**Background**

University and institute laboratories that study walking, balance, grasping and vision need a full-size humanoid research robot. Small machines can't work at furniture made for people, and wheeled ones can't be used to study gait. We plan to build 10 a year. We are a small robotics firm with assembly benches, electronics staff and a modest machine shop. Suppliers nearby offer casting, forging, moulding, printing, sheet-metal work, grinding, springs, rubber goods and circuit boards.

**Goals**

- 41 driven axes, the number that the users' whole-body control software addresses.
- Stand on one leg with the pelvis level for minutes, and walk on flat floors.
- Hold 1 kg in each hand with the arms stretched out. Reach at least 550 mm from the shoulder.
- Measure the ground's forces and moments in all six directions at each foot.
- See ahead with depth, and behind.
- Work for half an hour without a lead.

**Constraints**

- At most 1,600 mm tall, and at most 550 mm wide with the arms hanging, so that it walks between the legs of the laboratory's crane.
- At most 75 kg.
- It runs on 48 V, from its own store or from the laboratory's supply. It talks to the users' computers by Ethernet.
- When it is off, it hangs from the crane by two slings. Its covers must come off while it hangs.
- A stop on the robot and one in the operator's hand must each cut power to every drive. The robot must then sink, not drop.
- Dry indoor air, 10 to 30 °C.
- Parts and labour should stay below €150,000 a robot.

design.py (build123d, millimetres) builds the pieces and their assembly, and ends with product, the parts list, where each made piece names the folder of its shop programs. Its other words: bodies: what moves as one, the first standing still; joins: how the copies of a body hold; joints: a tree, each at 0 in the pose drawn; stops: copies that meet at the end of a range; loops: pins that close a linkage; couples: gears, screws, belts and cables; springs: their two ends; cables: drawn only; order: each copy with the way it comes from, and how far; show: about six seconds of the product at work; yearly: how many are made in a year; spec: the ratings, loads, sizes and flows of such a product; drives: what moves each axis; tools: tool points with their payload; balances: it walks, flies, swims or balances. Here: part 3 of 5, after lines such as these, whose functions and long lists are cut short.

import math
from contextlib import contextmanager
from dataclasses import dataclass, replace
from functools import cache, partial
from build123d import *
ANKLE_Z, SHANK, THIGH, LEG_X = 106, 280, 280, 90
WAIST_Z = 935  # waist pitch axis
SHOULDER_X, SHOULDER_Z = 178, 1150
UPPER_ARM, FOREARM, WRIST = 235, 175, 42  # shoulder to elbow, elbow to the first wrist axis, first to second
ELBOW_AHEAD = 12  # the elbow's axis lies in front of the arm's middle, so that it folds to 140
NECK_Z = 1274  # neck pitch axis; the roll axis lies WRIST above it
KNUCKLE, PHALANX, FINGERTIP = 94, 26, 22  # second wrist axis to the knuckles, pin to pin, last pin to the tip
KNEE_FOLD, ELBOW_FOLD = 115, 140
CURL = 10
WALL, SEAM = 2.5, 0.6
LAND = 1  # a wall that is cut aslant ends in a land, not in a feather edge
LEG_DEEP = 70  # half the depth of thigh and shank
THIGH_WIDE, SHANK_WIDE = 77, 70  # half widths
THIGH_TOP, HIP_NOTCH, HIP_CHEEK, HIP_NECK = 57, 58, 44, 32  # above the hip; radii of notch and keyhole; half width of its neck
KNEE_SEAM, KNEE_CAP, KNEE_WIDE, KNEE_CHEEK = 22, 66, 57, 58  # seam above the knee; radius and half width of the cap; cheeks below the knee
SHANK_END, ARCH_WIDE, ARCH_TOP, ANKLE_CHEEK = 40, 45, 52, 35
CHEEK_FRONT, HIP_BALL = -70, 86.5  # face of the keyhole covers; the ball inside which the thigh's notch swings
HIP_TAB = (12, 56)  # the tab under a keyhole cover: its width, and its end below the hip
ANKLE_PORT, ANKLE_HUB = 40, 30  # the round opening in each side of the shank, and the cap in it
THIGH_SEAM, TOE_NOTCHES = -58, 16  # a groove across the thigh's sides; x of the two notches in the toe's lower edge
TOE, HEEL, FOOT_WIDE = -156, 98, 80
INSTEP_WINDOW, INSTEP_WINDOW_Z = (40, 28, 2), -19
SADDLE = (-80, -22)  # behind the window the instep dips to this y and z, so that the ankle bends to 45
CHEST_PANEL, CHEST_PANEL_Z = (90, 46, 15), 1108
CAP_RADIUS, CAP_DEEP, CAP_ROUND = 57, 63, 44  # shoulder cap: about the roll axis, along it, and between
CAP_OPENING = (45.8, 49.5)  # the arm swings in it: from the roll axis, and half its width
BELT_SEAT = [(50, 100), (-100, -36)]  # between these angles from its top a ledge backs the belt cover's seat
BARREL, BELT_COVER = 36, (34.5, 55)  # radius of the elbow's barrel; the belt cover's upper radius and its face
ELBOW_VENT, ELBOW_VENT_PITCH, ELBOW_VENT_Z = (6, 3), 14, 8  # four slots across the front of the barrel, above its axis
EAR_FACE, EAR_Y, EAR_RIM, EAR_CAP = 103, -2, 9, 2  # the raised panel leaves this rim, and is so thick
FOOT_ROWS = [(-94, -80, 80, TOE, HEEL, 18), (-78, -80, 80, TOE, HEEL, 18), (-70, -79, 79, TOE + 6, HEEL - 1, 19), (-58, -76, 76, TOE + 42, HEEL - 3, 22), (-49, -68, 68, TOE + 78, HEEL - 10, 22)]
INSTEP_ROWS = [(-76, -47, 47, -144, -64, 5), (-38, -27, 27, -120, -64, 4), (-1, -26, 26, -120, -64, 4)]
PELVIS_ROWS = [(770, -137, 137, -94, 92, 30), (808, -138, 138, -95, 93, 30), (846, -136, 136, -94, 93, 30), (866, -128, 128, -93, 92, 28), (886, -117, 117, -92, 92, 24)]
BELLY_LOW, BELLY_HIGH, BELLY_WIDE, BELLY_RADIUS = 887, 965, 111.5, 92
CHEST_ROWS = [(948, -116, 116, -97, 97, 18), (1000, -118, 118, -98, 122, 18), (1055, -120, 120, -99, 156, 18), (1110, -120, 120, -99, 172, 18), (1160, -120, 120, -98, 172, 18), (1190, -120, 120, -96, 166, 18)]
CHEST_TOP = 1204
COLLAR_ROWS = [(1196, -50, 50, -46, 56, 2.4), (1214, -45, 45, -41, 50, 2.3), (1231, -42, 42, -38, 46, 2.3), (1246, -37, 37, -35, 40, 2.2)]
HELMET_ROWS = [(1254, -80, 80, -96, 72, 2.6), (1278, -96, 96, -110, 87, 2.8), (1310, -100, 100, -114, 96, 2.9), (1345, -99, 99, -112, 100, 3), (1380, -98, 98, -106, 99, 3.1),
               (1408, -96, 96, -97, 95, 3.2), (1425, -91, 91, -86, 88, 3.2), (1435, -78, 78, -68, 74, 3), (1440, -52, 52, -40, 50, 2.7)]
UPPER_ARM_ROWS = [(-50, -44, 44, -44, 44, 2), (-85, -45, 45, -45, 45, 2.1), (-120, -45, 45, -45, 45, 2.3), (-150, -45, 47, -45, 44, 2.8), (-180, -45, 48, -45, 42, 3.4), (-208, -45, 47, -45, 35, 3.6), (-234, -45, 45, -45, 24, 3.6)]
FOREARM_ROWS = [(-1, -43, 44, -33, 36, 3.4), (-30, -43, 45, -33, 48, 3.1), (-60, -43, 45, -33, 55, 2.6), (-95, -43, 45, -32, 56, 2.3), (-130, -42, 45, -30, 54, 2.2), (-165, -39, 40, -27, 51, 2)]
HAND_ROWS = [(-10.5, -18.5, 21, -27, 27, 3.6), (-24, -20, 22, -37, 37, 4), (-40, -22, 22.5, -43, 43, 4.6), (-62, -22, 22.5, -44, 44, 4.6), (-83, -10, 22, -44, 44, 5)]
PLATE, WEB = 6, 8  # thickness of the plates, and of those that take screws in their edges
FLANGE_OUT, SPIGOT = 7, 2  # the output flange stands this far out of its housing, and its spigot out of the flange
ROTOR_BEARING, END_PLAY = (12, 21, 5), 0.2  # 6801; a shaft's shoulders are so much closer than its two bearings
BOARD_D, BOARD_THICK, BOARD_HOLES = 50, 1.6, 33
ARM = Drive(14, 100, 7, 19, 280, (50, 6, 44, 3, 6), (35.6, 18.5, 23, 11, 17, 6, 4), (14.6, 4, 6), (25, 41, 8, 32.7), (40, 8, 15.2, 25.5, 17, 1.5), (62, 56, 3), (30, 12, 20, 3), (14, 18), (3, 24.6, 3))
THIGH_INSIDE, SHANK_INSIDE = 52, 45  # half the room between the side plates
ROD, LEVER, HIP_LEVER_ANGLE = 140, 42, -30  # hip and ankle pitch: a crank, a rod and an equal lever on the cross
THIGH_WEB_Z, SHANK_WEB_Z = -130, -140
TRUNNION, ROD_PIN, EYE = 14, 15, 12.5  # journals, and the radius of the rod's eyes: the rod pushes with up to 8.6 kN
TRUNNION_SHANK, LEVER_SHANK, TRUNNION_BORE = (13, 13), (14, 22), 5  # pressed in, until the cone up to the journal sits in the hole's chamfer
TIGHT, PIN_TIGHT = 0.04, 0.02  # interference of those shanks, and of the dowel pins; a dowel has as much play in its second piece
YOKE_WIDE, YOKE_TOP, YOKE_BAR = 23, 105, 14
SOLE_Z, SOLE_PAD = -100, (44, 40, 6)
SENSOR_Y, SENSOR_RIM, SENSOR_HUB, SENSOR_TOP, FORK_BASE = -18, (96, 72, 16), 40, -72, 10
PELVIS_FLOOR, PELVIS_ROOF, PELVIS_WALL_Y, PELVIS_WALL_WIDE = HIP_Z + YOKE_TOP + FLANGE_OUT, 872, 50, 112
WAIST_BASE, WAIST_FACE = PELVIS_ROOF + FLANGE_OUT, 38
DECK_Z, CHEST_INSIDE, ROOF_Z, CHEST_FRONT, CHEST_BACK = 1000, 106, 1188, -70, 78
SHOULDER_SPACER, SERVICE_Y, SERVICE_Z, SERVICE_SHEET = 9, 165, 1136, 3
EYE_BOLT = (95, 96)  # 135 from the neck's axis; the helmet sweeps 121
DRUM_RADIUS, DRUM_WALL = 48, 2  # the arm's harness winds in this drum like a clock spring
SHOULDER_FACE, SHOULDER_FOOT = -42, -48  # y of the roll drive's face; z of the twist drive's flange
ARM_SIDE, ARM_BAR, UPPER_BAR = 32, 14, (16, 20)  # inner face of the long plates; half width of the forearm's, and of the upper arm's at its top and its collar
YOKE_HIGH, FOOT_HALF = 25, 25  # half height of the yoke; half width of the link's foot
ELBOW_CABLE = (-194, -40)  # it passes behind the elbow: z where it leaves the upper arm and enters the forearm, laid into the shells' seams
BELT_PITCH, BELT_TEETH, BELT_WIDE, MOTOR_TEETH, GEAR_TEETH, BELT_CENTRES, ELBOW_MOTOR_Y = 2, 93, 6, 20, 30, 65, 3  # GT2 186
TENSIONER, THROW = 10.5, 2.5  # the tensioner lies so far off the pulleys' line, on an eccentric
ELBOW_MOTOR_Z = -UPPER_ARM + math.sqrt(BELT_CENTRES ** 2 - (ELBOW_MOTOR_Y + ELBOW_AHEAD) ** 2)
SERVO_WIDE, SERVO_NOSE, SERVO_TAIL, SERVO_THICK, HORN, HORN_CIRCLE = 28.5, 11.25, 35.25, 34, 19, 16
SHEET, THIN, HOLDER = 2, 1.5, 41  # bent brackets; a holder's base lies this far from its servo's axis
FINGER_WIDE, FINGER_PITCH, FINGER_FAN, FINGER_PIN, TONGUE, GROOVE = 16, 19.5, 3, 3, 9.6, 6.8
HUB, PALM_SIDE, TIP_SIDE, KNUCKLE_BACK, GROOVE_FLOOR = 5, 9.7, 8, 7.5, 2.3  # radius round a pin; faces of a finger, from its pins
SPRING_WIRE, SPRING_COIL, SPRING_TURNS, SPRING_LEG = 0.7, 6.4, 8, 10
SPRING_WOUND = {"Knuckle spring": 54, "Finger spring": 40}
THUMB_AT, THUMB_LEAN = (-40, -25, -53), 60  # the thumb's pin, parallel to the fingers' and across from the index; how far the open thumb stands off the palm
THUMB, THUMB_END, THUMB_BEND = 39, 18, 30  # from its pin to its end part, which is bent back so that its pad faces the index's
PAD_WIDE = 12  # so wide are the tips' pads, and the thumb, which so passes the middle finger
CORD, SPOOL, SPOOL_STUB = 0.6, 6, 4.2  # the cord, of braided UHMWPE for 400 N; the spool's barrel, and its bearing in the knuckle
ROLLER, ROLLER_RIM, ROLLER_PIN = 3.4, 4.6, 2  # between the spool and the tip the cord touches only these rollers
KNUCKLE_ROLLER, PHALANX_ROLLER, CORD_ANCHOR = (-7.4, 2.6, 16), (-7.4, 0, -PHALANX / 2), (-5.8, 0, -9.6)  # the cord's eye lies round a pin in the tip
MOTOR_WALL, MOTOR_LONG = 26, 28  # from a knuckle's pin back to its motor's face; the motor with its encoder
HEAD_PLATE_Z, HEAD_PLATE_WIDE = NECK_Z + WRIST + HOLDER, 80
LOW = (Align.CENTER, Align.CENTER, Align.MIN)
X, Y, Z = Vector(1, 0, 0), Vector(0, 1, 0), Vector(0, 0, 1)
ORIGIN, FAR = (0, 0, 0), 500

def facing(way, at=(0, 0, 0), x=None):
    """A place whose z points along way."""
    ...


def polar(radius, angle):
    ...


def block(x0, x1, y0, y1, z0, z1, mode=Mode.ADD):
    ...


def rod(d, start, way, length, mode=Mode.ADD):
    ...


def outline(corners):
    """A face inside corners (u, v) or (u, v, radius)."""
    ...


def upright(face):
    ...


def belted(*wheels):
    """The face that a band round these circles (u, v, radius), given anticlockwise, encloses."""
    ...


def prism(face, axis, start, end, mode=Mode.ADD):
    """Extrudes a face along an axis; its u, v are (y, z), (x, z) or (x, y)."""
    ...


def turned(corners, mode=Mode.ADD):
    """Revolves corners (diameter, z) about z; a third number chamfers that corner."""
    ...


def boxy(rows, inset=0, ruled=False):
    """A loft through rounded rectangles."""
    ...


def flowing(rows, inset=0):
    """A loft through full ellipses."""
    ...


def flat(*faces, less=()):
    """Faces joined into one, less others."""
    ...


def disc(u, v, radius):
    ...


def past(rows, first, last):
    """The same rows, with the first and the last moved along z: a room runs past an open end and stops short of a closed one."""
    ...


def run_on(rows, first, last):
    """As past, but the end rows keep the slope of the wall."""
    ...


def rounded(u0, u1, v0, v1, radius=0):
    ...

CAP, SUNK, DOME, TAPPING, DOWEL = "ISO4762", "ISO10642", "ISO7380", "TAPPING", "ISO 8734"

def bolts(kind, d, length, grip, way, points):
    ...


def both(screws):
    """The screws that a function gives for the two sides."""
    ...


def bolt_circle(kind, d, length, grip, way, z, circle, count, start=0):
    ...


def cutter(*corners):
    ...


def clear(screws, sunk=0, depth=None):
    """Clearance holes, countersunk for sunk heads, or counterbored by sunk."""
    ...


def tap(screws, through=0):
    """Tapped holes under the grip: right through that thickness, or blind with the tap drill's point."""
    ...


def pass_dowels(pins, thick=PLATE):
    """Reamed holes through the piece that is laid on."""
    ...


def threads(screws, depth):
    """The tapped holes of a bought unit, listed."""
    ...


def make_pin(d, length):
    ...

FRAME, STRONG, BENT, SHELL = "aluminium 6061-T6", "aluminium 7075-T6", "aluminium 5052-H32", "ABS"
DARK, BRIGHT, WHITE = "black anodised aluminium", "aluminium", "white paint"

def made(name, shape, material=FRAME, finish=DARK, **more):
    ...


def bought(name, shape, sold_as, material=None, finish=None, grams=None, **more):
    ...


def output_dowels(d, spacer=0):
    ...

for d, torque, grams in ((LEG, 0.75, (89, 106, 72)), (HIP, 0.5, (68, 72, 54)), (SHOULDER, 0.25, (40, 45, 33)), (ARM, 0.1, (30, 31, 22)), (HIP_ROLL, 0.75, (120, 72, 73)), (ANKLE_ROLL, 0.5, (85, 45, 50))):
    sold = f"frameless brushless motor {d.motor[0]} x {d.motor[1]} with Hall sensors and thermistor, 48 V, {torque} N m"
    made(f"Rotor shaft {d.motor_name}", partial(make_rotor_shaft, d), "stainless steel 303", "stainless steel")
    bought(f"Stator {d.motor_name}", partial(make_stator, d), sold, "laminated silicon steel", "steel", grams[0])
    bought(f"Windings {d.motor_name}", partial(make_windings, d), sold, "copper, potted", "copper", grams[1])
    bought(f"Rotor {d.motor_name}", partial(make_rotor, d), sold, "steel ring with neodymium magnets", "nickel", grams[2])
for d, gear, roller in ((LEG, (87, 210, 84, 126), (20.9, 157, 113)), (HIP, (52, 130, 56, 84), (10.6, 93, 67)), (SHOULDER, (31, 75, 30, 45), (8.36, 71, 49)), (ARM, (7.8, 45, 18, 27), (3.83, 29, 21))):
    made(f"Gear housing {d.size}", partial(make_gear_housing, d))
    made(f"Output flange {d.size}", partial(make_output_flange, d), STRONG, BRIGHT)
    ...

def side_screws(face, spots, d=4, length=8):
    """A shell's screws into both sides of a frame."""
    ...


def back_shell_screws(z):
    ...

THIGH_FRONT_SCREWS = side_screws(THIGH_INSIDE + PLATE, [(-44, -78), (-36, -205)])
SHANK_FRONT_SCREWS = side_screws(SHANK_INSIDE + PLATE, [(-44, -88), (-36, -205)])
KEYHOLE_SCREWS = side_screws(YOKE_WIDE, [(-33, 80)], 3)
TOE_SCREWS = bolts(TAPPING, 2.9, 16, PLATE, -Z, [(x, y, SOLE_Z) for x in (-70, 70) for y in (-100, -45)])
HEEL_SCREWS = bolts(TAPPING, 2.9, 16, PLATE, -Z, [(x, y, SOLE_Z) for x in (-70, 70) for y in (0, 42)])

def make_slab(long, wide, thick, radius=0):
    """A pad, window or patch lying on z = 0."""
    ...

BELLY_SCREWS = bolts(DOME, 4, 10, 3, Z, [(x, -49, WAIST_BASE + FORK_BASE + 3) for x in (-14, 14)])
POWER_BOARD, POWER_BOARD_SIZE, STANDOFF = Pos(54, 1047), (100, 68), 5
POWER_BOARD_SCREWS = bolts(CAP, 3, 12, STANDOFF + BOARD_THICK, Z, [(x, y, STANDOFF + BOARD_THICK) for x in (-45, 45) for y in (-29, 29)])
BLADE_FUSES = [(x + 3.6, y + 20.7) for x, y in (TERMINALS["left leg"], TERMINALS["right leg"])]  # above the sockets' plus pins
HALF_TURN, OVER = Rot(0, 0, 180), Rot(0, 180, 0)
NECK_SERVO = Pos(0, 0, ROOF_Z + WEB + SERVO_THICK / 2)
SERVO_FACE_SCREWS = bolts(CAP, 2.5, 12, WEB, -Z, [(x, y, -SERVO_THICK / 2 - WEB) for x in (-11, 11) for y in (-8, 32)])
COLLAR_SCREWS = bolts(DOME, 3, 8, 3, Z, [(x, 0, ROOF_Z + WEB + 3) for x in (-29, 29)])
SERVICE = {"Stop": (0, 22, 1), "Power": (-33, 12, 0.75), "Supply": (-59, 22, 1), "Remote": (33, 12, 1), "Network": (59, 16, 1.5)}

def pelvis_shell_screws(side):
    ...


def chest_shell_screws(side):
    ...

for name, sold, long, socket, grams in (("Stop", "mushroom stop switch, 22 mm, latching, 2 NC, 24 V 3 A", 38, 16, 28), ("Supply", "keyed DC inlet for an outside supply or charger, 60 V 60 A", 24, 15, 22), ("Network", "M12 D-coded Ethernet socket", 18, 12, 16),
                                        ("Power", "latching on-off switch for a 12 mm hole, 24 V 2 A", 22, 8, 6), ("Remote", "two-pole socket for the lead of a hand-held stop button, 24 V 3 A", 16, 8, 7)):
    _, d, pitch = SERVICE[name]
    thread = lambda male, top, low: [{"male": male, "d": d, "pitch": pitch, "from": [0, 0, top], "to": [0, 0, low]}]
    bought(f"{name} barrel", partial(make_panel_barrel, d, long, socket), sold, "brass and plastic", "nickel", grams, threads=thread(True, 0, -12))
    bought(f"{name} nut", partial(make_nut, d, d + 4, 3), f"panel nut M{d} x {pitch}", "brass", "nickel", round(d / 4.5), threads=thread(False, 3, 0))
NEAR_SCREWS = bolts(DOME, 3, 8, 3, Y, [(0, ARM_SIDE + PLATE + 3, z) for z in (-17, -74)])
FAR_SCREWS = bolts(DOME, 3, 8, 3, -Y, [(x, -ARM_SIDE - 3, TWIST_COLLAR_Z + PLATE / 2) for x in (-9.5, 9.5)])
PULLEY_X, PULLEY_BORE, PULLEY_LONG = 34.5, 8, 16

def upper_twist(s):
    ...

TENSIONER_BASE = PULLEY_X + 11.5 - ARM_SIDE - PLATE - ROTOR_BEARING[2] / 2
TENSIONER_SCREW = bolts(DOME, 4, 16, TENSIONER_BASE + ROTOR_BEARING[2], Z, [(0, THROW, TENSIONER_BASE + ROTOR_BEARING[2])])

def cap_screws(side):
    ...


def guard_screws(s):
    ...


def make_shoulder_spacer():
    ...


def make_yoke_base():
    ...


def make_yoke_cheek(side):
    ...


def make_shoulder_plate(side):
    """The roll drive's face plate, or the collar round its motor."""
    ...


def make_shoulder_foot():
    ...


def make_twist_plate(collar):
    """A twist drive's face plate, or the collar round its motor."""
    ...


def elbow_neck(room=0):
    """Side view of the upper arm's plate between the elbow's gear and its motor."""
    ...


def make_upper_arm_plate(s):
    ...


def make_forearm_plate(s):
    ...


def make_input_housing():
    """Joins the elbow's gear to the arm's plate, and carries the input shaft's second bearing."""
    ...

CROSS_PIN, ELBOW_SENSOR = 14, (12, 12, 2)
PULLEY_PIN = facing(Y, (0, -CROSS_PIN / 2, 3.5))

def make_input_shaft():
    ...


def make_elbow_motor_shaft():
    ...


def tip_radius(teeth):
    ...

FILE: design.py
def make_pulley(teeth):
    """GT2, its hub's end on z = 0."""
    tip = tip_radius(teeth)
    with BuildPart() as pulley:
        turned([(PULLEY_BORE, 0), (16, 0), (16, 7), (2 * tip + 4, 7), (2 * tip + 4, 8), (2 * tip, 8), (2 * tip, 15), (2 * tip + 4, 15), (2 * tip + 4, PULLEY_LONG), (PULLEY_BORE, PULLEY_LONG)])
        with Locations((0, 0, 8)), PolarLocations(tip - 0.15, teeth):
            Cylinder(0.6, 7, align=LOW, mode=Mode.SUBTRACT)
        rod(2, (0, -10, PULLEY_PIN.position.Z), Y, 20, Mode.SUBTRACT)
    return pulley.part


def make_belt():
    """From the gear's pulley at the origin to the motor's on x, and over the tensioner; its teeth are drawn smooth"""
    loop = lambda over: belted((0, 0, tip_radius(GEAR_TEETH) + over), (BELT_CENTRES, 0, tip_radius(MOTOR_TEETH) + over), (BELT_CENTRES / 2, TENSIONER, ROTOR_BEARING[1] / 2 + over))
    with BuildPart() as belt:
        prism(flat(loop(0.7), less=[loop(0)]), "z", -BELT_WIDE / 2, BELT_WIDE / 2)
    return belt.part


def make_eccentric():
    """Carries the tensioner's bearing; a pin in its second hole turns it about its screw until the belt is taut."""
    top = TENSIONER_SCREW.grip
    with BuildPart() as bush:
        turned([(0, 0), (14.6, 0), (14.6, TENSIONER_BASE), (ROTOR_BEARING[0], TENSIONER_BASE), (ROTOR_BEARING[0], top, 0.3), (0, top)])
        clear(TENSIONER_SCREW)
        rod(2.4, (0, -3.3, 0), Z, top, Mode.SUBTRACT)
    return bush.part


made("Eccentric", make_eccentric, "brass C360", "brass")
made("Shoulder spacer", make_shoulder_spacer, STRONG, BRIGHT)
made("Yoke base", make_yoke_base, STRONG)
made("Yoke front cheek", partial(make_yoke_cheek, -1), STRONG)
made("Yoke rear cheek", partial(make_yoke_cheek, 1))
made("Shoulder plate", partial(make_shoulder_plate, -1), STRONG)
made("Shoulder collar", partial(make_shoulder_plate, 1))
made("Shoulder foot", make_shoulder_foot, STRONG)
made("Twist plate", partial(make_twist_plate, False), STRONG)
made("Twist collar", partial(make_twist_plate, True))
SIDES = {1: "Left", -1: "Right"}
for s, side in SIDES.items():
    made(f"{side} upper arm plate", partial(make_upper_arm_plate, s), STRONG)
    made(f"{side} forearm plate", partial(make_forearm_plate, s), STRONG)
made("Input housing", make_input_housing)
made("Input shaft", make_input_shaft, "stainless steel 303", "stainless steel")
made("Elbow motor shaft", make_elbow_motor_shaft, "stainless steel 303", "stainless steel")
for name, teeth, grams in (("Motor", MOTOR_TEETH, 4.5), ("Gear", GEAR_TEETH, 9)):
    bought(f"{name} pulley", partial(make_pulley, teeth), f"GT2 pulley, {teeth} teeth, bore {PULLEY_BORE}, cross-drilled", "aluminium 6061", "aluminium", grams)
bought("Cross pin 14", partial(make_pin, 2, CROSS_PIN), f"ISO2338 2x{CROSS_PIN}")
bought("Elbow sensor", partial(make_slab, *ELBOW_SENSOR, 1), "magnetic angle sensor module, absolute, 12 bits, PWM output, 3.3 V 12 mA", "FR4", "green", 0.5)
bought("Belt", make_belt, f"GT2 timing belt, {BELT_WIDE} wide, {BELT_TEETH} teeth", "rubber", "black rubber", 1.2, flexible=True)


# ================================================================ wrists and neck: bus servos in bent brackets
# In a servo's frame z is its axis and its tail lies toward +y
TILT_SERVO, BEND_SERVO = facing(X), facing(Y)
FORK_FACE = -WRIST / 2
FORK_JOINT = bolts(SUNK, 3, 6, SHEET, Y, [(0, FORK_FACE + SHEET, z) for z in (-6, 6)])
FORK_NUTS = [facing(Y, (x, FORK_FACE + SHEET, 0)) for x in (-6, 6)]  # for the other fork's screws
HOLDER_BASE = facing(-Y, (0, HOLDER, 0), Z)
HOLDER_SCREWS = bolt_circle(CAP, 3, 8, SHEET, Z, SHEET, ARM.flange[2], 6)


def servo_side_screws(side):
    return bolts(CAP, 2.5, 5, SHEET, X * side, [(side * (SERVO_WIDE / 2 + SHEET), y, z) for y in (18, 30) for z in (-6, 6)])


def horn_screws(side):
    return bolt_circle(CAP, 2, 5, SHEET, Z * side, side * (HORN + SHEET), HORN_CIRCLE, 4, 45)


def make_servo_case():
    with BuildPart() as case:
        prism(outline([(x * SERVO_WIDE / 2, y, r) for x, y, r in ((-1, -SERVO_NOSE, 5), (1, -SERVO_NOSE, 5), (1, SERVO_TAIL, 2), (-1, SERVO_TAIL, 2))]), "z", -SERVO_THICK / 2, SERVO_THICK / 2)
        turned([(0, -HORN), (21, -HORN), (21, 4 - HORN), (8.1, 4 - HORN), (8.1, HORN - 4), (21, HORN - 4), (21, HORN), (0, HORN)], Mode.SUBTRACT)
        tap(both(servo_side_screws), 4)
        tap(SERVO_FACE_SCREWS, 5)
    return case.part


def make_servo_horns():
    with BuildPart() as horns:
        turned([(0, -HORN), (20.5, -HORN), (20.5, 3.9 - HORN), (8, 3.9 - HORN), (8, HORN - 3.9), (20.5, HORN - 3.9), (20.5, HORN), (0, HORN)])
        tap(both(horn_screws), 3.9)
    return horns.part


def channel(inside, base, end):
    """A U's section: its legs stand inside apart, from the base's outer face at v = base to v = end."""
    half, floor = inside / 2, base + math.copysign(SHEET, end - base)
    return outline([(-half - SHEET, end), (-half - SHEET, base, 2 * SHEET), (half + SHEET, base, 2 * SHEET), (half + SHEET, end), (half, end), (half, floor, SHEET), (-half, floor, SHEET), (-half, end)])


HOLDER_LEG, HOLDER_WIDE, FORK_WIDE = 14, 28, 22


def make_servo_holder(neck=False):
    """Grips a servo's tail; its base lies on a twist drive's flange, the head's plate, or the neck's horn."""
    base = NECK_Z - NECK_SERVO.position.Z - HORN if neck else HOLDER
    place = facing(-Y, (0, base, 0), Z)
    with BuildPart() as holder:
        prism(channel(SERVO_WIDE, base, HOLDER_LEG), "z", -HOLDER_WIDE / 2, HOLDER_WIDE / 2)
        clear(both(servo_side_screws))
        rod(8 if neck else ARM.flange[1], (0, base, 0), -Y, SHEET, Mode.SUBTRACT)
        clear(horn_screws(1).at(place * Pos(0, 0, -HORN)) if neck else HOLDER_SCREWS.at(place))
        if not neck:
            pass_dowels(output_dowels(ARM).at(place * Pos(0, 0, -FLANGE_OUT)), SHEET)
    return holder.part


def make_horn_fork():
    """Two of them, back to back and crossed, join two servos."""
    with BuildPart() as fork:
        prism(channel(2 * HORN, FORK_FACE, FORK_WIDE / 2).rotate(Axis((0, 0, 0), (1, 1, 0)), 180), "x", -FORK_WIDE / 2, FORK_WIDE / 2)
        prism(flat(disc(0, 0, FORK_WIDE / 2), rounded(-FORK_WIDE / 2, FORK_WIDE / 2, FORK_FACE, 0)), "z", -FAR, FAR, Mode.INTERSECT)
        rod(8, (0, 0, -FAR), Z, 2 * FAR, Mode.SUBTRACT)
        clear(both(horn_screws))
        clear(FORK_JOINT)
        for seat in FORK_NUTS:
            rod(4.2, seat.position, -Y, SHEET, Mode.SUBTRACT)
    return fork.part


def make_clinch_nut():
    with BuildPart() as nut:
        turned([(3, -0.9), (4.2, -0.9), (4.2, 0), (6.3, 0), (6.3, 1.5), (3, 1.5)])
    return nut.part


sold = "bus servo with steel gears, absolute encoder and controller, RS-485, 12 V, 1.6 N m, stall 4.8 N m"
bought("Servo case", make_servo_case, sold, "aluminium and plastic", "dark grey paint", 74, threads=threads(both(servo_side_screws), 4) + threads(SERVO_FACE_SCREWS, 5))
bought("Servo horns", make_servo_horns, sold, "aluminium", "aluminium", 11, threads=threads(both(horn_screws), 3.9))
bought("Clinch nut", make_clinch_nut, "CLINCH M3")
made("Servo holder", make_servo_holder, BENT, BRIGHT)
made("Neck holder", partial(make_servo_holder, True), BENT, BRIGHT)
made("Horn fork", make_horn_fork, BENT, BRIGHT)


# ================================================================ hands: in a finger's frame it hangs along -z from its pin on y, with its back toward +x
PALM_X, PALM_WIDE, PALM_TAB = SERVO_WIDE / 2, 37, (-34, -58)
STOP = HUB + 0.2  # from a pin to the shoulder that stops the joint when it is straight
HORN_BACK, TIP_GROOVE = -4.8, 13  # x of the back of the horn that holds a knuckle's roller beside the spool; length of the groove in a tip
KNUCKLE_SCREWS = bolts(CAP, 2, 8, SHEET + THIN, X, [(KNUCKLE_BACK + THIN + SHEET, y, 10) for y in (-5, 5)])
GEARMOTOR_SCREWS = bolts(CAP, 1.6, 3, THIN, -Z, [(0, y, MOTOR_WALL - THIN) for y in (-4.5, 4.5)])
SPOOL_TOP, SPOOL_HUB, SPOOL_LONG = MOTOR_WALL - 3.4, 3.4, 6.6
SPOOL_SCREW = facing(-X, (-4, 0, SPOOL_TOP - SPOOL_HUB / 2))
THUMB_FLANGE, THUMB_HOOD = (4, 22), (15.5, -24.5)  # the flange that carries the thumb, from its pin; the hood over it: from the thumb's axis, and its top
HAND_BOARD_SIZE, HAND_PLUGS, HAND_SUPPLY = (52, 26), [(10 * k, 9) for k in range(-2, 3)], (17, -9)
HAND_BOARD_SCREWS = bolts(TAPPING, 1.6, 5, BOARD_THICK, Z, [(x, 0, BOARD_THICK) for x in (-23, 23)])


def palm_cover_screws(s):
    return both(lambda side: bolts(CAP, 2, 5, 3, Y * side, [(s * 4, side * (PALM_WIDE + 3), -40)]))


def back_cover_screws(s):
    return bolts(CAP, 2, 5, 3, X * s, [(s * (PALM_X + SHEET + 3), 0, z) for z in (-42, -60)])


def hand_board(s):
    return facing(X * s, (-16 * s, 10.5, -51), Y * s)


def digits(s):
    """Where the five digits sit on a palm."""
    x, turn = s * (PALM_X - THIN - KNUCKLE_BACK), Rot(0, 0, 90 - 90 * s)
    fingers = {name: Pos(x, (k - 1.5) * FINGER_PITCH, -KNUCKLE) * Rot((k - 1.5) * FINGER_FAN, 0, 0) * turn for k, name in enumerate(("index", "middle", "ring", "little"))}
    return fingers | {"thumb": Pos(s * THUMB_AT[0], *THUMB_AT[1:]) * Rot(0, s * THUMB_LEAN, 0) * turn * HALF_TURN}

def palm_outline():
    """The flat of the palm's plate between its two bends, in y and z."""
    bend, (high, low) = PALM_WIDE - 2 * SHEET, PALM_TAB
    half = [(12, -13, 3), (bend, high + 2), (bend, low - 3, 1), (PALM_WIDE + 0.5, low - 3, 2), (PALM_WIDE + 0.5, 6 - KNUCKLE, 3)]
    return outline(half + [(-c[0], *c[1:]) for c in half[::-1]])


def by_thumb(x, z):
    """A point of the left thumb's frame, in the palm's x and z."""
    point = (digits(1)["thumb"] * Pos(x, 0, z)).position
    return point.X, point.Z


def palm_tab(thumb):
    """A tab beyond its bend, in x and z."""
    start, (high, low), (near, far), bend = PALM_X - SHEET, PALM_TAB, THUMB_FLANGE, KNUCKLE_BACK + THIN - SHEET
    end = [(-14, high, 5), by_thumb(bend, far), by_thumb(bend, near), (*by_thumb(-3, near), 3), (-14, low, 5)] if thumb else [(-2, high, 3), (-2, low, 3)]
    return outline([(start, high), *end, (start, low)])


def thumb_flange():
    """It is bent in from the tab, over the back of the thumb's knuckle."""
    under, side, end = KNUCKLE_BACK + THIN, PALM_WIDE + THUMB_AT[1], -FINGER_WIDE / 2
    with BuildPart() as flange:
        corner = flat(disc(under - SHEET, side - 2 * SHEET, 2 * SHEET), less=[disc(under - SHEET, side - 2 * SHEET, SHEET), rounded(-FAR, under - SHEET, -FAR, FAR), rounded(-FAR, FAR, -FAR, side - 2 * SHEET)])
        prism(flat(corner, rounded(under, under + SHEET, end, side - 2 * SHEET)), "z", *THUMB_FLANGE)
    return flange.part.moved(digits(1)["thumb"])


def make_palm_plate(s):
    outside, bend = PALM_X + SHEET, PALM_WIDE - 2 * SHEET
    with BuildPart() as plate:
        prism(palm_outline(), "x", PALM_X, outside)
        for side in (1, -1):
            corner = flat(disc(PALM_X - SHEET, side * bend, 2 * SHEET), less=[disc(PALM_X - SHEET, side * bend, SHEET), rounded(-FAR, PALM_X - SHEET, -FAR, FAR), rounded(-FAR, FAR, *sorted((side * bend, -side * FAR)))])
            prism(corner, "z", *PALM_TAB)
            prism(palm_tab(side < 0), "y", side * (PALM_WIDE - SHEET), side * PALM_WIDE)
        add(thumb_flange())
        for place in digits(1).values():
            clear(KNUCKLE_SCREWS.at(place))
        clear(servo_side_screws(1).at(BEND_SERVO))
        tap(palm_cover_screws(1) + back_cover_screws(1), SHEET)
        handed(s)
    return plate.part


def handed(s):
    """What was built for the left side becomes the right side's."""
    if s < 0:
        mirror(about=Plane.YZ, mode=Mode.REPLACE)


def make_motor_bracket():
    back, top = KNUCKLE_BACK + THIN, MOTOR_WALL
    with BuildPart() as bracket:
        prism(outline([(back, 6), (back, top, 2 * THIN), (-6, top), (-6, top - THIN), (KNUCKLE_BACK, top - THIN, THIN), (KNUCKLE_BACK, 6)]), "y", -FINGER_WIDE / 2, FINGER_WIDE / 2)
        rod(4.2, (0, 0, top), -Z, THIN, Mode.SUBTRACT)
        clear(GEARMOTOR_SCREWS)
        clear(KNUCKLE_SCREWS)
    return bracket.part


def tongue_end(side=PALM_SIDE):
    return [(-side, -side - 0.6), (-HUB, -HUB - 0.6, 3.2), (-HUB, HUB, HUB - 0.1), (HUB, HUB, HUB - 0.1)]


def fork_end(z):
    """Square on the back, where it stops the next segment, and round toward the palm."""
    return [(HUB, z - STOP), (-HUB, z - STOP, HUB + 0.5), (-HUB, z + HUB + 0.6, 3.2), (-PALM_SIDE, z + PALM_SIDE + 0.6)]


def cut_tongue():
    for side in (1, -1):
        block(-FAR, FAR, side * TONGUE / 2, side * FAR, -STOP, FAR, Mode.SUBTRACT)
    rod(FINGER_PIN + 0.1, (0, -FAR, 0), Y, 2 * FAR, Mode.SUBTRACT)


def cut_fork(z):
    prism(outline([(y * (TONGUE / 2 + 0.2), z + v, r) for y, v, r in ((-1, -20, 0), (1, -20, 0), (1, STOP + 2, 2.6), (-1, STOP + 2, 2.6))]), "x", -FAR, FAR, Mode.SUBTRACT)
    rod(FINGER_PIN - PIN_TIGHT, (0, -FAR, z), Y, 2 * FAR, Mode.SUBTRACT)


def cut_groove(z0, z1):
    """The return spring lies in it, with its legs on the floor."""
    prism(rounded(-GROOVE / 2, GROOVE / 2, z0, z1, 1.8), "x", -FAR, GROOVE_FLOOR, Mode.SUBTRACT)


def cut_roller_pin(at):
    rod(ROLLER_PIN - PIN_TIGHT, (at[0], -FAR, at[2]), Y, 2 * FAR, Mode.SUBTRACT)


def make_knuckle():
    top, horn, lane = SPOOL_TOP - SPOOL_LONG - 0.6, KNUCKLE_ROLLER[2] + 2.5, KNUCKLE_ROLLER[1]
    with BuildPart() as knuckle:
        prism(outline([*fork_end(0), (-PALM_SIDE, horn), (HORN_BACK, horn), (HORN_BACK, top, 1.5), (KNUCKLE_BACK, top), (KNUCKLE_BACK, 6), (HUB, 3, 3.2)]), "y", -FINGER_WIDE / 2, FINGER_WIDE / 2)
        cut_fork(0)
        cut_groove(0, 12)
        block(-FAR, HORN_BACK, lane - GROOVE / 2, lane + GROOVE / 2, 0, FAR, Mode.SUBTRACT)
        cut_roller_pin(KNUCKLE_ROLLER)
        rod(SPOOL_STUB, (0, 0, top), -Z, top - 9, Mode.SUBTRACT)
        tap(KNUCKLE_SCREWS)
    return knuckle.part


def make_phalanx():
    with BuildPart() as phalanx:
        prism(outline(tongue_end() + fork_end(-PHALANX)), "y", -FINGER_WIDE / 2, FINGER_WIDE / 2)
        cut_tongue()
        cut_fork(-PHALANX)
        cut_groove(-PHALANX, 10)
        cut_roller_pin(PHALANX_ROLLER)
    return phalanx.part


def pad_seat(thumb):
    """Where the metal of a tip ends."""
    return Pos(0, 0, -THUMB) * Rot(0, -THUMB_BEND, 0) * Pos(0, 0, 3 - THUMB_END) if thumb else Pos(0, 0, 3 - FINGERTIP)


def make_fingertip(thumb=False):
    back, palm = ((pad_seat(thumb) * Pos(x, 0, 0)).position for x in (HUB, -HUB))
    mitre = HUB * math.tan(math.radians(THUMB_BEND / 2))
    end = [*[(HUB, mitre - THUMB, 10)] * thumb, (back.X, back.Z), (palm.X, palm.Z, 4), *[(-HUB, -mitre - THUMB, 20)] * thumb]
    with BuildPart() as tip:
        prism(outline([*tongue_end(TIP_SIDE), *end, (-HUB, -13, 1.5), (-TIP_SIDE, -12)]), "y", -FINGER_WIDE / 2, FINGER_WIDE / 2)
        for side in (1, -1) * thumb:
            block(-FAR, FAR, side * PAD_WIDE / 2, side * FAR, -FAR, -TIP_GROOVE - 2, Mode.SUBTRACT)
        cut_tongue()
        cut_groove(-TIP_GROOVE, 10)
        cut_roller_pin(CORD_ANCHOR)
    return tip.part


def make_cord_roller():
    half, bore = GROOVE / 2 - 0.1, ROLLER_PIN + 0.1
    side = [(bore, half), (ROLLER_RIM, half), (ROLLER_RIM, half - 0.6), (ROLLER, half - 0.6)]
    with BuildPart() as roller:
        turned([(d, -z) for d, z in side] + side[::-1])
    return roller.part


def make_finger_pad():
    """Wraps the end and the palm side of a tip that ends at z = 0."""
    with BuildPart() as pad:
        prism(outline([(HUB, 0), (HUB, -4, 3), (-HUB - 3.5, -4, 7.5), (-HUB - 3.5, 4.5), (-HUB, 4.5), (-HUB, 0, 4)]), "y", -PAD_WIDE / 2, PAD_WIDE / 2)
    return pad.part


def make_spool():
    """Its stub runs in the knuckle, and takes the cord's pull off the motor's shaft."""
    low, hub, stub = SPOOL_TOP - SPOOL_LONG, SPOOL_TOP - SPOOL_HUB, SPOOL_STUB - 0.08
    with BuildPart() as spool:
        turned([(3, low - 3), (stub, low - 3, 0.2), (stub, low), (9, low), (9, low + 0.8), (SPOOL, low + 0.8), (SPOOL, hub), (9, hub), (9, SPOOL_TOP), (3, SPOOL_TOP)])
        rod(2, SPOOL_SCREW.position - X, X, 5, Mode.SUBTRACT)  # M2
        rod(0.8, (3.6, 0, hub), Z, SPOOL_HUB, Mode.SUBTRACT)  # the cord is knotted behind it
    return spool.part


def make_gearmotor():
    with BuildPart() as motor:
        block(-5, 5, -6, 6, MOTOR_WALL, MOTOR_WALL + 9)
        prism(flat(disc(0, 0, 6), less=[rounded(5, 9, -9, 9), rounded(-9, -5, -9, 9)]), "z", MOTOR_WALL + 9, MOTOR_WALL + MOTOR_LONG - 2.5)
        rod(8, (0, 0, MOTOR_WALL + MOTOR_LONG), -Z, 2.5)  # the encoder's disc
        rod(4, (0, 0, MOTOR_WALL), -Z, 0.8)
        rod(3.06, (0, 0, MOTOR_WALL - 1), Z, 5, Mode.SUBTRACT)
        tap(GEARMOTOR_SCREWS, 2)
    return motor.part


def make_gearmotor_shaft():
    with BuildPart() as shaft:
        rod(3, (0, 0, MOTOR_WALL + 3.9), -Z, 13.9)
        block(-2, -1, -2, 2, 0, MOTOR_WALL - 2, Mode.SUBTRACT)
    return shaft.part


def make_set_screw(d, length):
    with BuildPart() as screw:
        turned([(0, -length), (d, -length, 0.12 * d), (d, 0), (0, 0)])
    return screw.part


def spring_tips():
    """The ends of a return spring's legs, before the joint and after it."""
    x, y = GROOVE_FLOOR - SPRING_WIRE / 2, SPRING_TURNS * SPRING_WIRE / 2 - 0.05
    return Vector(x, -y, SPRING_LEG), Vector(x, y, -SPRING_LEG)


def make_return_spring():
    """Its legs push the coil against the pin; the coil is drawn as a tube"""
    (before, after), wide = spring_tips(), (SPRING_TURNS + 1) * SPRING_WIRE
    start = Vector((FINGER_PIN + SPRING_WIRE - SPRING_COIL) / 2 + 0.02, -wide / 2, 0).rotate(Axis.Y, CURL / 2)
    with BuildPart() as spring:
        rod(SPRING_COIL + SPRING_WIRE, start, Y, wide)
        rod(SPRING_COIL - SPRING_WIRE, start, Y, wide, Mode.SUBTRACT)
        rod(SPRING_WIRE, before, -Z, SPRING_LEG - 0.5)
        add(Solid.make_cylinder(SPRING_WIRE / 2, SPRING_LEG - 0.5, Plane(after)).rotate(Axis.Y, CURL))
    return spring.part


def make_board(size, screws, hole):
    with BuildPart() as board:
        prism(rounded(-size[0] / 2, size[0] / 2, -size[1] / 2, size[1] / 2, 3), "z", 0, BOARD_THICK)
        with Locations(*[seat.position for seat in screws.seats]):
            Hole(hole / 2)
    return board.part


def make_power_board():
    with BuildPart() as board:
        add(make_board(POWER_BOARD_SIZE, POWER_BOARD_SCREWS, 3.2))
        with Locations(*BLADE_FUSES):
            Hole(1.2)  # for the holders' pegs
    return board.part


for s, side in SIDES.items():
    made(f"{side} palm plate", partial(make_palm_plate, s), BENT, BRIGHT)
made("Motor bracket", make_motor_bracket, BENT, BRIGHT)
made("Knuckle", make_knuckle)
made("Phalanx", make_phalanx, finish=BRIGHT)
made("Fingertip", make_fingertip, finish=BRIGHT)
made("Thumb", partial(make_fingertip, thumb=True), finish=BRIGHT)
made("Cord roller", make_cord_roller, "brass C360", "brass")
made("Finger pad", make_finger_pad, "rubber NR", "#e3c9a0 rubber")
made("Spool", make_spool, "brass C360", "brass")
made("Hand board", partial(make_board, HAND_BOARD_SIZE, HAND_BOARD_SCREWS, 1.8), "FR4", "green")
made("Power board", make_power_board, "FR4", "green")
sold = "N20 gear motor, high power, 380 to 1, with Hall encoder, 12 V, 85 rpm, 0.1 N m, stall 0.49 N m at 0.75 A"
bought("Gearmotor", make_gearmotor, sold, "steel", "zinc steel", 10, threads=threads(GEARMOTOR_SCREWS, 2))
bought("Gearmotor shaft", make_gearmotor_shaft, sold, "steel", "steel", 0.7)
bought("Spool screw", partial(make_set_screw, 2, 3), "ISO4026 M2x3")
bought("Finger pin", partial(make_pin, FINGER_PIN, FINGER_WIDE), f"ISO2338 {FINGER_PIN}x{FINGER_WIDE}")
bought("Roller pin", partial(make_pin, ROLLER_PIN, FINGER_WIDE), f"ISO2338 {ROLLER_PIN}x{FINGER_WIDE}")
for name, wound in SPRING_WOUND.items():
    bought(name, make_return_spring, f"torsion spring, music wire {SPRING_WIRE}, {SPRING_TURNS} coils of {SPRING_COIL}, legs {SPRING_LEG}, wound up {wound} degrees when the joint is straight", "spring steel", "steel", 0.55, flexible=True)


# ================================================================ the head's frame, about the roll axis
HEAD_FRAME = Pos(0, 0, -NECK_Z - WRIST)  # from there back to the floor
CAMERA_SCREWS = bolts(CAP, 3, 10, PLATE, -Z, [(x, 0, -PLATE) for x in (-10, 10)])
CAMERAS = [Pos(-38, -64, HEAD_PLATE_Z + PLATE), Pos(38, -64, HEAD_PLATE_Z + PLATE), Pos(0, 60, HEAD_PLATE_Z + PLATE) * HALF_TURN]
SCANNER = Pos(0, -72, HEAD_PLATE_Z) * OVER
HEAD_HOLDER = Pos(0, 0, NECK_Z + WRIST) * OVER * BEND_SERVO * HOLDER_BASE
EAR_SCREWS = side_screws(HEAD_PLATE_WIDE, [(EAR_Y + y, HEAD_PLATE_Z + PLATE / 2) for y in (-32, 32)], 3)


def helmet_screws(side):
    return side_screws(HEAD_PLATE_WIDE, [(EAR_Y + side * 14, HEAD_PLATE_Z + PLATE / 2)], 3)


def make_head_plate():
    wide = HEAD_PLATE_WIDE
    with BuildPart() as plate:
        half = [(24, -90, 8), (58, -76, 8), (wide, -44, 4), (wide, 40, 4), (22, 74, 8)]
        prism(outline(half + [(-c[0], *c[1:]) for c in half[::-1]]), "z", HEAD_PLATE_Z, HEAD_PLATE_Z + PLATE)
        for s in (1, -1):
            prism(rounded(s * 44 - 21, s * 44 + 21, -42, 34, 12), "z", HEAD_PLATE_Z, HEAD_PLATE_Z + PLATE, Mode.SUBTRACT)
        tap(HOLDER_SCREWS.at(HEAD_HOLDER), PLATE)
        for place in (*CAMERAS, SCANNER):
            clear(CAMERA_SCREWS.at(place))
        tap(EAR_SCREWS + both(helmet_screws))
    return plate.part


def make_camera():
    """It stands on z = 0 and looks along -y."""
    with BuildPart() as camera:
        prism(rounded(-15, 15, 0, 29, 3), "y", -12, 12)
        rod(16, (0, -12, 14.5), -Y, 14)
        rod(11, (0, -26, 14.5), Y, 1.5, Mode.SUBTRACT)
        tap(CAMERA_SCREWS, 5)
    return camera.part


def make_scanner():
    with BuildPart() as scanner:
        prism(rounded(-19, 19, -19, 19, 5), "z", 0, 12)
        turned([(0, 12), (35, 12), (35, 30, 2), (0, 30)])
        tap(CAMERA_SCREWS, 5)
    return scanner.part


made("Head plate", make_head_plate)
bought("Camera", make_camera, "USB camera with M12 lens, 5 V 1.5 W", "aluminium and glass", "black", 45, threads=threads(CAMERA_SCREWS, 5))
bought("Laser scanner", make_scanner, "laser range scanner with USB, 5 V 1 W", "plastic", "black plastic", 45, threads=threads(CAMERA_SCREWS, 5))


# ================================================================ the skin: each body outside (inset 0) and inside (inset WALL)
def leg_box(side_view, wide, inset):
    """A leg's side view drawn out across x, bevelled toward the sides."""
    steps = [(wide - 20, 0), (wide - 8, 3), (wide - 2.5, 8), (wide, 16)]
    stations = [(-x + inset * k / 3, d) for k, (x, d) in enumerate(steps)][::-1] + [(x - inset * k / 3, d) for k, (x, d) in enumerate(steps)]
    return Solid.make_loft([(Plane.YZ.offset(x) * side_view(d + inset * (1 - d / 16 * 0.6))).outer_wire() for x, d in stations], True)


@cache
def thigh_skin(inset=0):
    view = lambda d: outline([(-LEG_DEEP + d, -THIGH - KNEE_CHEEK + d, 56 - d), (LEG_DEEP - d, -THIGH - KNEE_CHEEK + d, 56 - d), (LEG_DEEP - d, THIGH_TOP - d, 45 - d), (-LEG_DEEP + d, THIGH_TOP - d, 24 - d)])
    return leg_box(view, THIGH_WIDE, inset)


def thigh_sweep(grow):
    """Side view of all that the thigh's cheeks pass over, seen from the shank."""
    r, back = LEG_DEEP + 2 + grow, 90 - KNEE_FOLD
    with BuildSketch() as view:
        Circle(r)
        add(outline([(0, 0), polar(r, back - 90), tuple(a + b for a, b in zip(polar(r, back - 90), polar(200, back))), (200, 200), (-r, 200), (-r, 0)]))
    return view.face()


@cache
def shank_skin(inset=0):
    low = -SHANK - SHANK_END
    view = lambda d: outline([(-LEG_DEEP + d, low + d, 38 - d), (LEG_DEEP - d, low + d, 38 - d), (LEG_DEEP - d, 0), (-LEG_DEEP + d, 0)])
    with BuildPart() as body:
        add(leg_box(view, SHANK_WIDE, inset))
        prism(thigh_sweep(inset), "x", -FAR, FAR, Mode.SUBTRACT)
        prism(belted((0, 0, KNEE_CAP - inset), (0, -100, LEG_DEEP - 1 - inset)), "x", -KNEE_WIDE + inset, KNEE_WIDE - inset)
    return body.part


@cache
def foot_skin(inset=0):
    y, z = SADDLE[0] - inset * (math.sqrt(2) - 1), SADDLE[1] - inset
    with BuildPart() as body:
        add(boxy([(z - inset, *rest) for z, *rest in FOOT_ROWS], inset, True))
        add(boxy(past(INSTEP_ROWS, -inset, -inset), inset, True))
        prism(outline([(y - 40, z + 40), (y, z, 3 + inset), (0, z), (0, z + 40)]), "x", -FAR, FAR, Mode.SUBTRACT)
        prism(belted((0, 0, ANKLE_CHEEK - inset), (0, -50, ANKLE_CHEEK - inset)), "y", CHEEK_FRONT + inset, -54 + inset)
    return body.part


@cache
def keyhole_skin(inset=0):
    """The cover of the hip's yoke: a disc on a neck that leans back, so that the thigh can rise to the level."""
    neck, top = HIP_NECK - inset, YOKE_TOP - 2 + inset
    with BuildPart() as body:
        prism(flat(disc(0, 0, HIP_CHEEK - inset), rounded(-neck, neck, 0, top)), "y", CHEEK_FRONT + inset, -30)
        add(Solid.make_sphere(HIP_BALL - inset, Plane.XZ, -90, 90), mode=Mode.INTERSECT)
        prism(outline([(-neck, -47 + inset, 7 - inset), (neck, -47 + inset, 7 - inset), (neck, 42 + inset), (-neck, 42 + inset)]), "z", 40, top)
    return body.part


@cache
def pelvis_skin(inset=0):
    return boxy(past(PELVIS_ROWS, -inset, -inset), inset)


@cache
def belly_skin(inset=0):
    """Upright below the pitch axis, and round about it above, so that the chest slides over it."""
    wide, r = BELLY_WIDE - inset, BELLY_RADIUS - inset
    with BuildPart() as body:
        prism(belted((0, WAIST_Z, r), (0, WAIST_Z - 100, r)), "x", -wide, wide)
        fillet(body.edges().group_by(Axis.X)[0] + body.edges().group_by(Axis.X)[-1], 20 - inset)
        block(-FAR, FAR, -FAR, FAR, BELLY_LOW - inset, BELLY_HIGH + inset, Mode.INTERSECT)
    return body.part


@cache
def chest_skin(inset=0):
    z, x0, x1, y0, y1, r = CHEST_ROWS[-1]
    shoulder = [(z, x0, x1, y0, y1, r), (CHEST_TOP - 5 - inset * 0.4, x0 + 1, x1 - 1, y0 + 4, y1 - 5, r), (CHEST_TOP - inset, x0 + 4, x1 - 4, y0 + 15, y1 - 18, r)]
    with BuildPart() as body:
        add(boxy(past(CHEST_ROWS, -inset, 0), inset))
        add(boxy(shoulder, inset, True))
    return body.part


@cache
def cap_skin(inset=0):
    """A ball drawn out along the roll axis, on a short rounded block against the chest."""
    r, deep = CAP_RADIUS - inset, CAP_DEEP - inset
    with BuildPart() as body:
        revolve(outline([(0, -deep), (r, -deep, CAP_ROUND - inset), (r, deep, CAP_ROUND - inset), (0, deep)]), Axis.Y)
        prism(outline([(y * (deep - 4), z * (r - 4), 26 - inset) for y, z in ((-1, -1), (1, -1), (1, 1), (-1, 1))]), "x", CHEST_ROWS[-1][2] + 1.5 - SHOULDER_X - inset, -12 - inset)
    return body.part


def elbow_bevel(way, grow):
    """Side view of the room that the other half of the arm folds into, about the elbow's axis; way is 1 for the upper arm."""
    lean = 90 - ELBOW_FOLD / 2
    shift = (0.8 + grow) / math.cos(math.radians(lean))
    return outline([(shift, 0), (shift - 250 * math.tan(math.radians(lean)), way * 250), (-250, way * 250), (-250, -way * 5), (shift, -way * 5)])


def belt_outline(grow):
    return belted((-ELBOW_AHEAD, -UPPER_ARM, BARREL + grow), (ELBOW_MOTOR_Y, ELBOW_MOTOR_Z, BELT_COVER[0] + grow))


@cache
def upper_arm_skin(inset=0):
    elbow = Pos(-ELBOW_AHEAD, -UPPER_ARM)
    with BuildPart() as body:
        add(flowing(past(UPPER_ARM_ROWS, inset, inset), inset))
        prism(elbow_bevel(1, inset).moved(elbow), "x", -FAR, FAR, Mode.SUBTRACT)
        rod(2 * (BARREL + 1.5 + inset), (31 - inset, -ELBOW_AHEAD, -UPPER_ARM), X, 50, Mode.SUBTRACT)
        rod(2 * (BARREL - inset), (-38 - inset, -ELBOW_AHEAD, -UPPER_ARM), X, 68.5 + 2 * inset)
        prism(belt_outline(-inset), "x", -38 - inset, 3 - ARM_SIDE - inset)
    return body.part


@cache
def forearm_skin(inset=0):
    with BuildPart() as body:
        add(flowing(past(FOREARM_ROWS, -inset, -inset), inset))
        prism(elbow_bevel(-1, inset), "x", -FAR, FAR, Mode.SUBTRACT)
        rod(2 * (BARREL + 1.5 + inset), (-60, 0, 0), X, 91.5 + inset, Mode.SUBTRACT)
        prism(belt_outline(2 + inset).moved(Rot(0, 0, ELBOW_FOLD) * Pos(ELBOW_AHEAD, UPPER_ARM)), "x", -FAR, 3.5 + inset - ARM_SIDE, Mode.SUBTRACT)  # the belt cover folds into it
        rod(2 * (BARREL - inset), (31.5 - inset, 0, 0), X, 15)
    return body.part


@cache
def hand_skin(inset=0):
    return flowing(run_on(HAND_ROWS, inset, -inset), inset)


@cache
def helmet_skin(inset=0):
    rows = [(z - inset * max(0, z - 1408) / 32, *rest) for z, *rest in HELMET_ROWS]
    return flowing(run_on(rows, -inset, 0), inset)


# ================================================================ shells, cut from the skin; printed, filled and painted
def hollow(skin, bosses=(), wall=WALL):
    """A skin less its room; the bosses stay standing in the room."""
    add(skin())
    add(skin(wall).cut(*bosses) if bosses else skin(wall), mode=Mode.SUBTRACT)


def posts(screws, d=14, long=45):
    """Bosses under a shell's screws, from the frame out to the wall."""
    return [Solid.make_cylinder(d / 2, long, Plane((0, 0, -screws.grip))).moved(seat) for seat in screws.seats]


def brick(x0, x1, y0, y1, z0, z1):
    return Solid.make_box(x1 - x0, y1 - y0, z1 - z0, Plane((x0, y0, z0)))


def make_half(shell, axis, side, seam=0, s=1):
    """What lies on one side of a shell's seam."""
    span = sorted((seam + side * SEAM / 2, side * FAR))
    with BuildPart() as half:
        add(shell())
        block(*(span if axis == "x" else (-FAR, FAR)), *(span if axis == "y" else (-FAR, FAR)), -FAR, 4 * FAR, Mode.INTERSECT)
        handed(s)
    return half.part


def blunt(skin, cut, way):
    """Takes back the feather edge that a flat cut leaves on a skin; way points from the cut into the shell."""
    kept = [Solid.extrude(face.moved(Pos(way * -2 * LAND)), way * 4 * LAND) for face in (skin & cut.moved(Pos(way * LAND))).faces()]
    add(Solid.extrude(cut, way * 2 * LAND).cut(*kept), mode=Mode.SUBTRACT)


def vents(axis, slots, start, end):
    prism(Sketch([rounded(*slot, 1.4) for slot in slots]), axis, start, end, Mode.SUBTRACT)


@cache
def thigh_shell():
    screws, fold = THIGH_FRONT_SCREWS + back_shell_screws(THIGH_WEB_Z), LEG_DEEP + 2
    rise = lambda y: -THIGH + (fold - y * math.cos(math.radians(KNEE_FOLD))) / math.sin(math.radians(KNEE_FOLD))  # the shank's back, with the knee folded
    with BuildPart() as shell:
        hollow(thigh_skin, posts(screws))
        horn = [(HIP_NOTCH, 0), (HIP_NOTCH, 32), (HIP_NOTCH + 14, THIGH_TOP - 1), (HIP_NOTCH + 14, 100)]
        prism(flat(disc(0, 0, HIP_NOTCH), outline(horn + [(-x, z) for x, z in horn[::-1]])), "y", -FAR, FAR, Mode.SUBTRACT)
        prism(outline([(-100, -FAR), (100, -FAR), (100, rise(100)), (0, rise(0)), (-30, KNEE_SEAM - THIGH), (-100, KNEE_SEAM - THIGH)]), "x", -KNEE_WIDE - 1.3, KNEE_WIDE + 1.3, Mode.SUBTRACT)
        add(cutter((ROD_PIN + 1, 0), (2 * EYE + 1, -2), (2 * EYE + 1, -8)).moved(facing(X, (THIGH_WIDE - WALL - 0.05, *polar(LEVER, HIP_LEVER_ANGLE + 90)))), mode=Mode.SUBTRACT)  # for the rod's eye
        for s in (1, -1):
            block(s * (THIGH_WIDE - 0.6), s * FAR, -FAR, FAR, THIGH_SEAM - 0.5, THIGH_SEAM + 0.5, Mode.SUBTRACT)
        clear(screws, 30)
    return shell.part


@cache
def shank_shell():
    screws, narrow = SHANK_FRONT_SCREWS + back_shell_screws(SHANK_WEB_Z), SHANK_INSIDE + PLATE
    with BuildPart() as shell:
        hollow(shank_skin, posts(screws) + [brick(-FAR, FAR, -FAR, -65.5, -35, -28)])
        block(-FAR, FAR, -FAR, -67.2, -25.5, 0, Mode.SUBTRACT)  # no feather edge under the knee
        rod(2 * (KNEE_CAP - WALL - 0.3), (-FAR, 0, 0), X, 2 * FAR, Mode.SUBTRACT)
        for s in (1, -1):  # the thigh's plates swing here
            prism(flat(thigh_sweep(-0.3), less=[outline([(-20, -90), (-20, 0), (-60, 60), (-100, 60), (-100, -90)])]), "x", s * narrow, s * FAR, Mode.SUBTRACT)
            block(s * (KNEE_WIDE + 0.3), s * FAR, -FAR, 0, -28, 10, Mode.SUBTRACT)
        prism(belted((0, ARCH_TOP - ARCH_WIDE - SHANK, ARCH_WIDE), (0, -SHANK - 100, ARCH_WIDE + 12)), "y", -FAR, FAR, Mode.SUBTRACT)
        block(3 - SHANK_WIDE, SHANK_WIDE - 2.6, 0, 44, -SHANK - 60, -SHANK - 18, Mode.SUBTRACT)  # for the ankle's lever
        block(-FAR, FAR, 0, 44, -SHANK - 60, -SHANK - 28, Mode.SUBTRACT)  # no feather edge there
        prism(outline([(42, -SHANK - 22), (46, -SHANK - 22), (72, -SHANK - 60), (42, -SHANK - 60)]), "x", -FAR, FAR, Mode.SUBTRACT)
        rod(9, (-narrow - 4, -5.5, -90), Z, 30, Mode.SUBTRACT)  # for the cable
        rod(ANKLE_PORT, (-FAR, 0, -SHANK), X, 2 * FAR, Mode.SUBTRACT)
        clear(screws, 30)
    return shell.part


def make_ankle_hub():
    """Its peg is bonded into the hollow trunnion."""
    face, peg = SHANK_WIDE - SHANK_INSIDE - PLATE, TRUNNION_BORE - 0.2
    with BuildPart() as hub:
        turned([(0, -8), (peg, -8, 0.5), (peg, 0), (10, 0), (10, face - WALL), (ANKLE_HUB, face - WALL), (ANKLE_HUB, face, 1), (0, face)])
    return hub.part


FOOT_SEAM, HELMET_SEAM = -32, EAR_Y - 2
INSTEP_FACE = facing(-Y, (0, INSTEP_ROWS[-1][3] + INSTEP_WINDOW[2], INSTEP_WINDOW_Z))
PANEL_FACE = facing(-Y, (0, -97, CHEST_PANEL_Z))


def recess(place, long, wide, radius=0):
    """The pocket for a slab that lies on place."""
    extrude(rounded(-long / 2 - 0.2, long / 2 + 0.2, -wide / 2 - 0.2, wide / 2 + 0.2, radius).moved(place), amount=8, mode=Mode.SUBTRACT)


@cache
def foot_shell():
    screws, low = TOE_SCREWS + HEEL_SCREWS, SOLE_Z + PLATE
    lugs = [brick(*sorted((p.X - math.copysign(5, p.X), p.X * 2)), p.Y - 5, p.Y + 5, low - 5, low + 14) for p in (seat.position for seat in screws.seats)]
    with BuildPart() as shell:
        hollow(foot_skin, lugs + [brick(-30, 30, -125, INSTEP_FACE.position.Y + 2, -37, 5)])
        prism(outline([(-71, -60, 8), (71, -60, 8), (71, 58, 12), (-71, 58, 12)]), "z", -70, 60, Mode.SUBTRACT)  # the shank swings in here
        recess(INSTEP_FACE, *INSTEP_WINDOW[:2], 3)
        vents("y", [(x - 3.5, x + 3.5, low - 4, low + 4) for x in (-TOE_NOTCHES, TOE_NOTCHES)], TOE - 1, TOE + 2 * WALL)
        tap(screws)
    return shell.part


def make_hip_cover():
    with BuildPart() as cover:
        hollow(keyhole_skin, posts(KEYHOLE_SCREWS, 11, 10))
        prism(outline([(-60, -60), (60, -60), (60, 66), (-34, 66), (-60, 40)]), "x", -FAR, FAR, Mode.SUBTRACT)
        prism(outline([(side * HIP_TAB[0] / 2, z, r) for side, z, r in ((-1, -HIP_TAB[1], 2), (1, -HIP_TAB[1], 2), (1, 1 - HIP_CHEEK, 0), (-1, 1 - HIP_CHEEK, 0))]), "y", -64, -60)
        clear(KEYHOLE_SCREWS, 30)
    return cover.part


@cache
def pelvis_shell():
    with BuildPart() as shell:
        hollow(pelvis_skin, posts(both(pelvis_shell_screws)))
        rod(152, (0, 0, PELVIS_ROOF), Z, 30, Mode.SUBTRACT)  # the waist and its cables turn in it
        clear(both(pelvis_shell_screws), 40)
    return shell.part


@cache
def belly_shell():
    floor = WAIST_BASE + FORK_BASE
    with BuildPart() as shell:
        hollow(belly_skin, [brick(-22, 22, -FAR, -43, floor, floor + 3)] + [brick(x - 1.5, x + 1.5, -FAR, -60, floor, floor + 12) for x in (-20, 20)])
        vents("x", [(-y - 4, -y + 4, BELLY_LOW + 10, BELLY_LOW + 54) for y in range(8, 60, 14)], -FAR, FAR)
        clear(BELLY_SCREWS)
    return shell.part


def service_seat(name):
    return facing(Y, (SERVICE[name][0], SERVICE_Y, SERVICE_Z))

@cache
def chest_shell():
    with BuildPart() as shell:
        hollow(chest_skin, posts(both(chest_shell_screws)) + [brick(-50, 50, -FAR, PANEL_FACE.position.Y + 2, CHEST_PANEL_Z - 28, CHEST_PANEL_Z + 28), brick(-78, 78, SERVICE_Y + 0.3, FAR, SERVICE_Z - 26, SERVICE_Z + 26)])
        recess(PANEL_FACE, *CHEST_PANEL)
        prism(disc(0, SHOULDER_Z, DRUM_RADIUS + 0.8), "x", -FAR, FAR, Mode.SUBTRACT)
        add(flowing(past(COLLAR_ROWS, -2, 0), -0.8), mode=Mode.SUBTRACT)
        vents("x", [(y - 4, y + 4, 956, 992) for y in range(-56, 60, 16) if y], -FAR, FAR)
        vents("y", [(x - 30, x + 30, z, z + 4) for x in (-40, 40) for z in range(1066, 1100, 9)], 0, FAR)
        prism(rounded(-74, 74, SERVICE_Z - 21, SERVICE_Z + 21, 8), "y", SERVICE_Y, FAR, Mode.SUBTRACT)  # a window for the buttons and sockets
        for s in (1, -1):
            x = s * EYE_BOLT[0]
            prism(flat(disc(x, EYE_BOLT[1], 16), rounded(x - 11, x + 11, 0, EYE_BOLT[1])), "z", ROOF_Z + WEB, CHEST_TOP + 1, Mode.SUBTRACT)  # the shell comes off while the robot hangs
        clear(both(chest_shell_screws), 20)
    return shell.part


def make_neck_collar():
    low = ROOF_Z + WEB
    with BuildPart() as collar:
        hollow(lambda inset=0: flowing(past(COLLAR_ROWS, -inset, inset), inset), [brick(*sorted((s * 24, s * FAR)), -6, 6, low, low + 3) for s in (1, -1)])
        clear(COLLAR_SCREWS)
    return collar.part


@cache
def cap_shell():
    reach, half = CAP_OPENING
    opening = rounded(-reach, FAR, -FAR, reach)
    with BuildPart() as shell:
        hollow(cap_skin, posts(both(cap_screws), 10))
        prism(opening, "y", -half, half, Mode.SUBTRACT)
        blunt(cap_skin(), rounded(-reach, FAR, -half, half).moved(Pos(Z * reach)), Z)
        for side in (1, -1):
            blunt(cap_skin(), (Plane.XZ * opening).moved(Pos(Y * side * half)), Y * side)
        clear(both(cap_screws), 40)
    return shell.part


def make_shoulder_guard():
    """Closes the cap's opening while the arm hangs."""
    outer, inner = 43.5, 43.5 - WALL
    with BuildPart() as guard:
        with BuildSketch() as section:
            with BuildLine():
                Polyline(polar(inner, 42), polar(outer, 42))
                RadiusArc(polar(outer, 42), (outer, 0), outer)
                Polyline((outer, 0), (outer, SHOULDER_FOOT), (inner, SHOULDER_FOOT), (inner, 0))
                RadiusArc((inner, 0), polar(inner, 42), -inner)
            make_face()
        prism(upright(section.face()), "y", -41, 41)
        block(FOOT_HALF, inner, -16, 16, SHOULDER_FOOT, SHOULDER_FOOT + WEB + 1)
        clear(guard_screws(1), 30)
    return guard.part


@cache
def upper_arm_shell():
    screws = (NEAR_SCREWS + FAR_SCREWS).at(upper_twist(1))
    with BuildPart() as ledges:
        for angles in BELT_SEAT:
            sector = outline([(0, 0), *(polar(2 * BARREL, 90 + angle) for angle in angles)]).moved(Pos(ELBOW_MOTOR_Y, ELBOW_MOTOR_Z))
            prism(flat(sector, less=[belt_outline(-WALL)]), "x", -BELT_COVER[1], WALL - ARM_SIDE - PLATE)
    with BuildPart() as shell:
        hollow(upper_arm_skin, [*posts(screws, 10), *ledges.solids()])
        prism(belt_outline(0.4), "x", -FAR, -ARM_SIDE - PLATE + 0.2, Mode.SUBTRACT)
        prism(flat(elbow_neck(0.4), disc(ELBOW_MOTOR_Y, ELBOW_MOTOR_Z, BELT_COVER[0] - WALL)), "x", -ARM_SIDE, 2 * PLATE - ARM_SIDE, Mode.SUBTRACT)  # the shell slides over the plate
        (long, wide), z = (size / 2 for size in ELBOW_VENT), ELBOW_VENT_Z - UPPER_ARM
        vents("y", [(x - long, x + long, z - wide, z + wide) for x in ((k - 1.5) * ELBOW_VENT_PITCH for k in range(4))], -FAR, -ELBOW_AHEAD)
        rod(9, (0, 22, ELBOW_CABLE[0]), (0, 1, -1), 40, Mode.SUBTRACT)
        clear(screws, 30)
    return shell.part
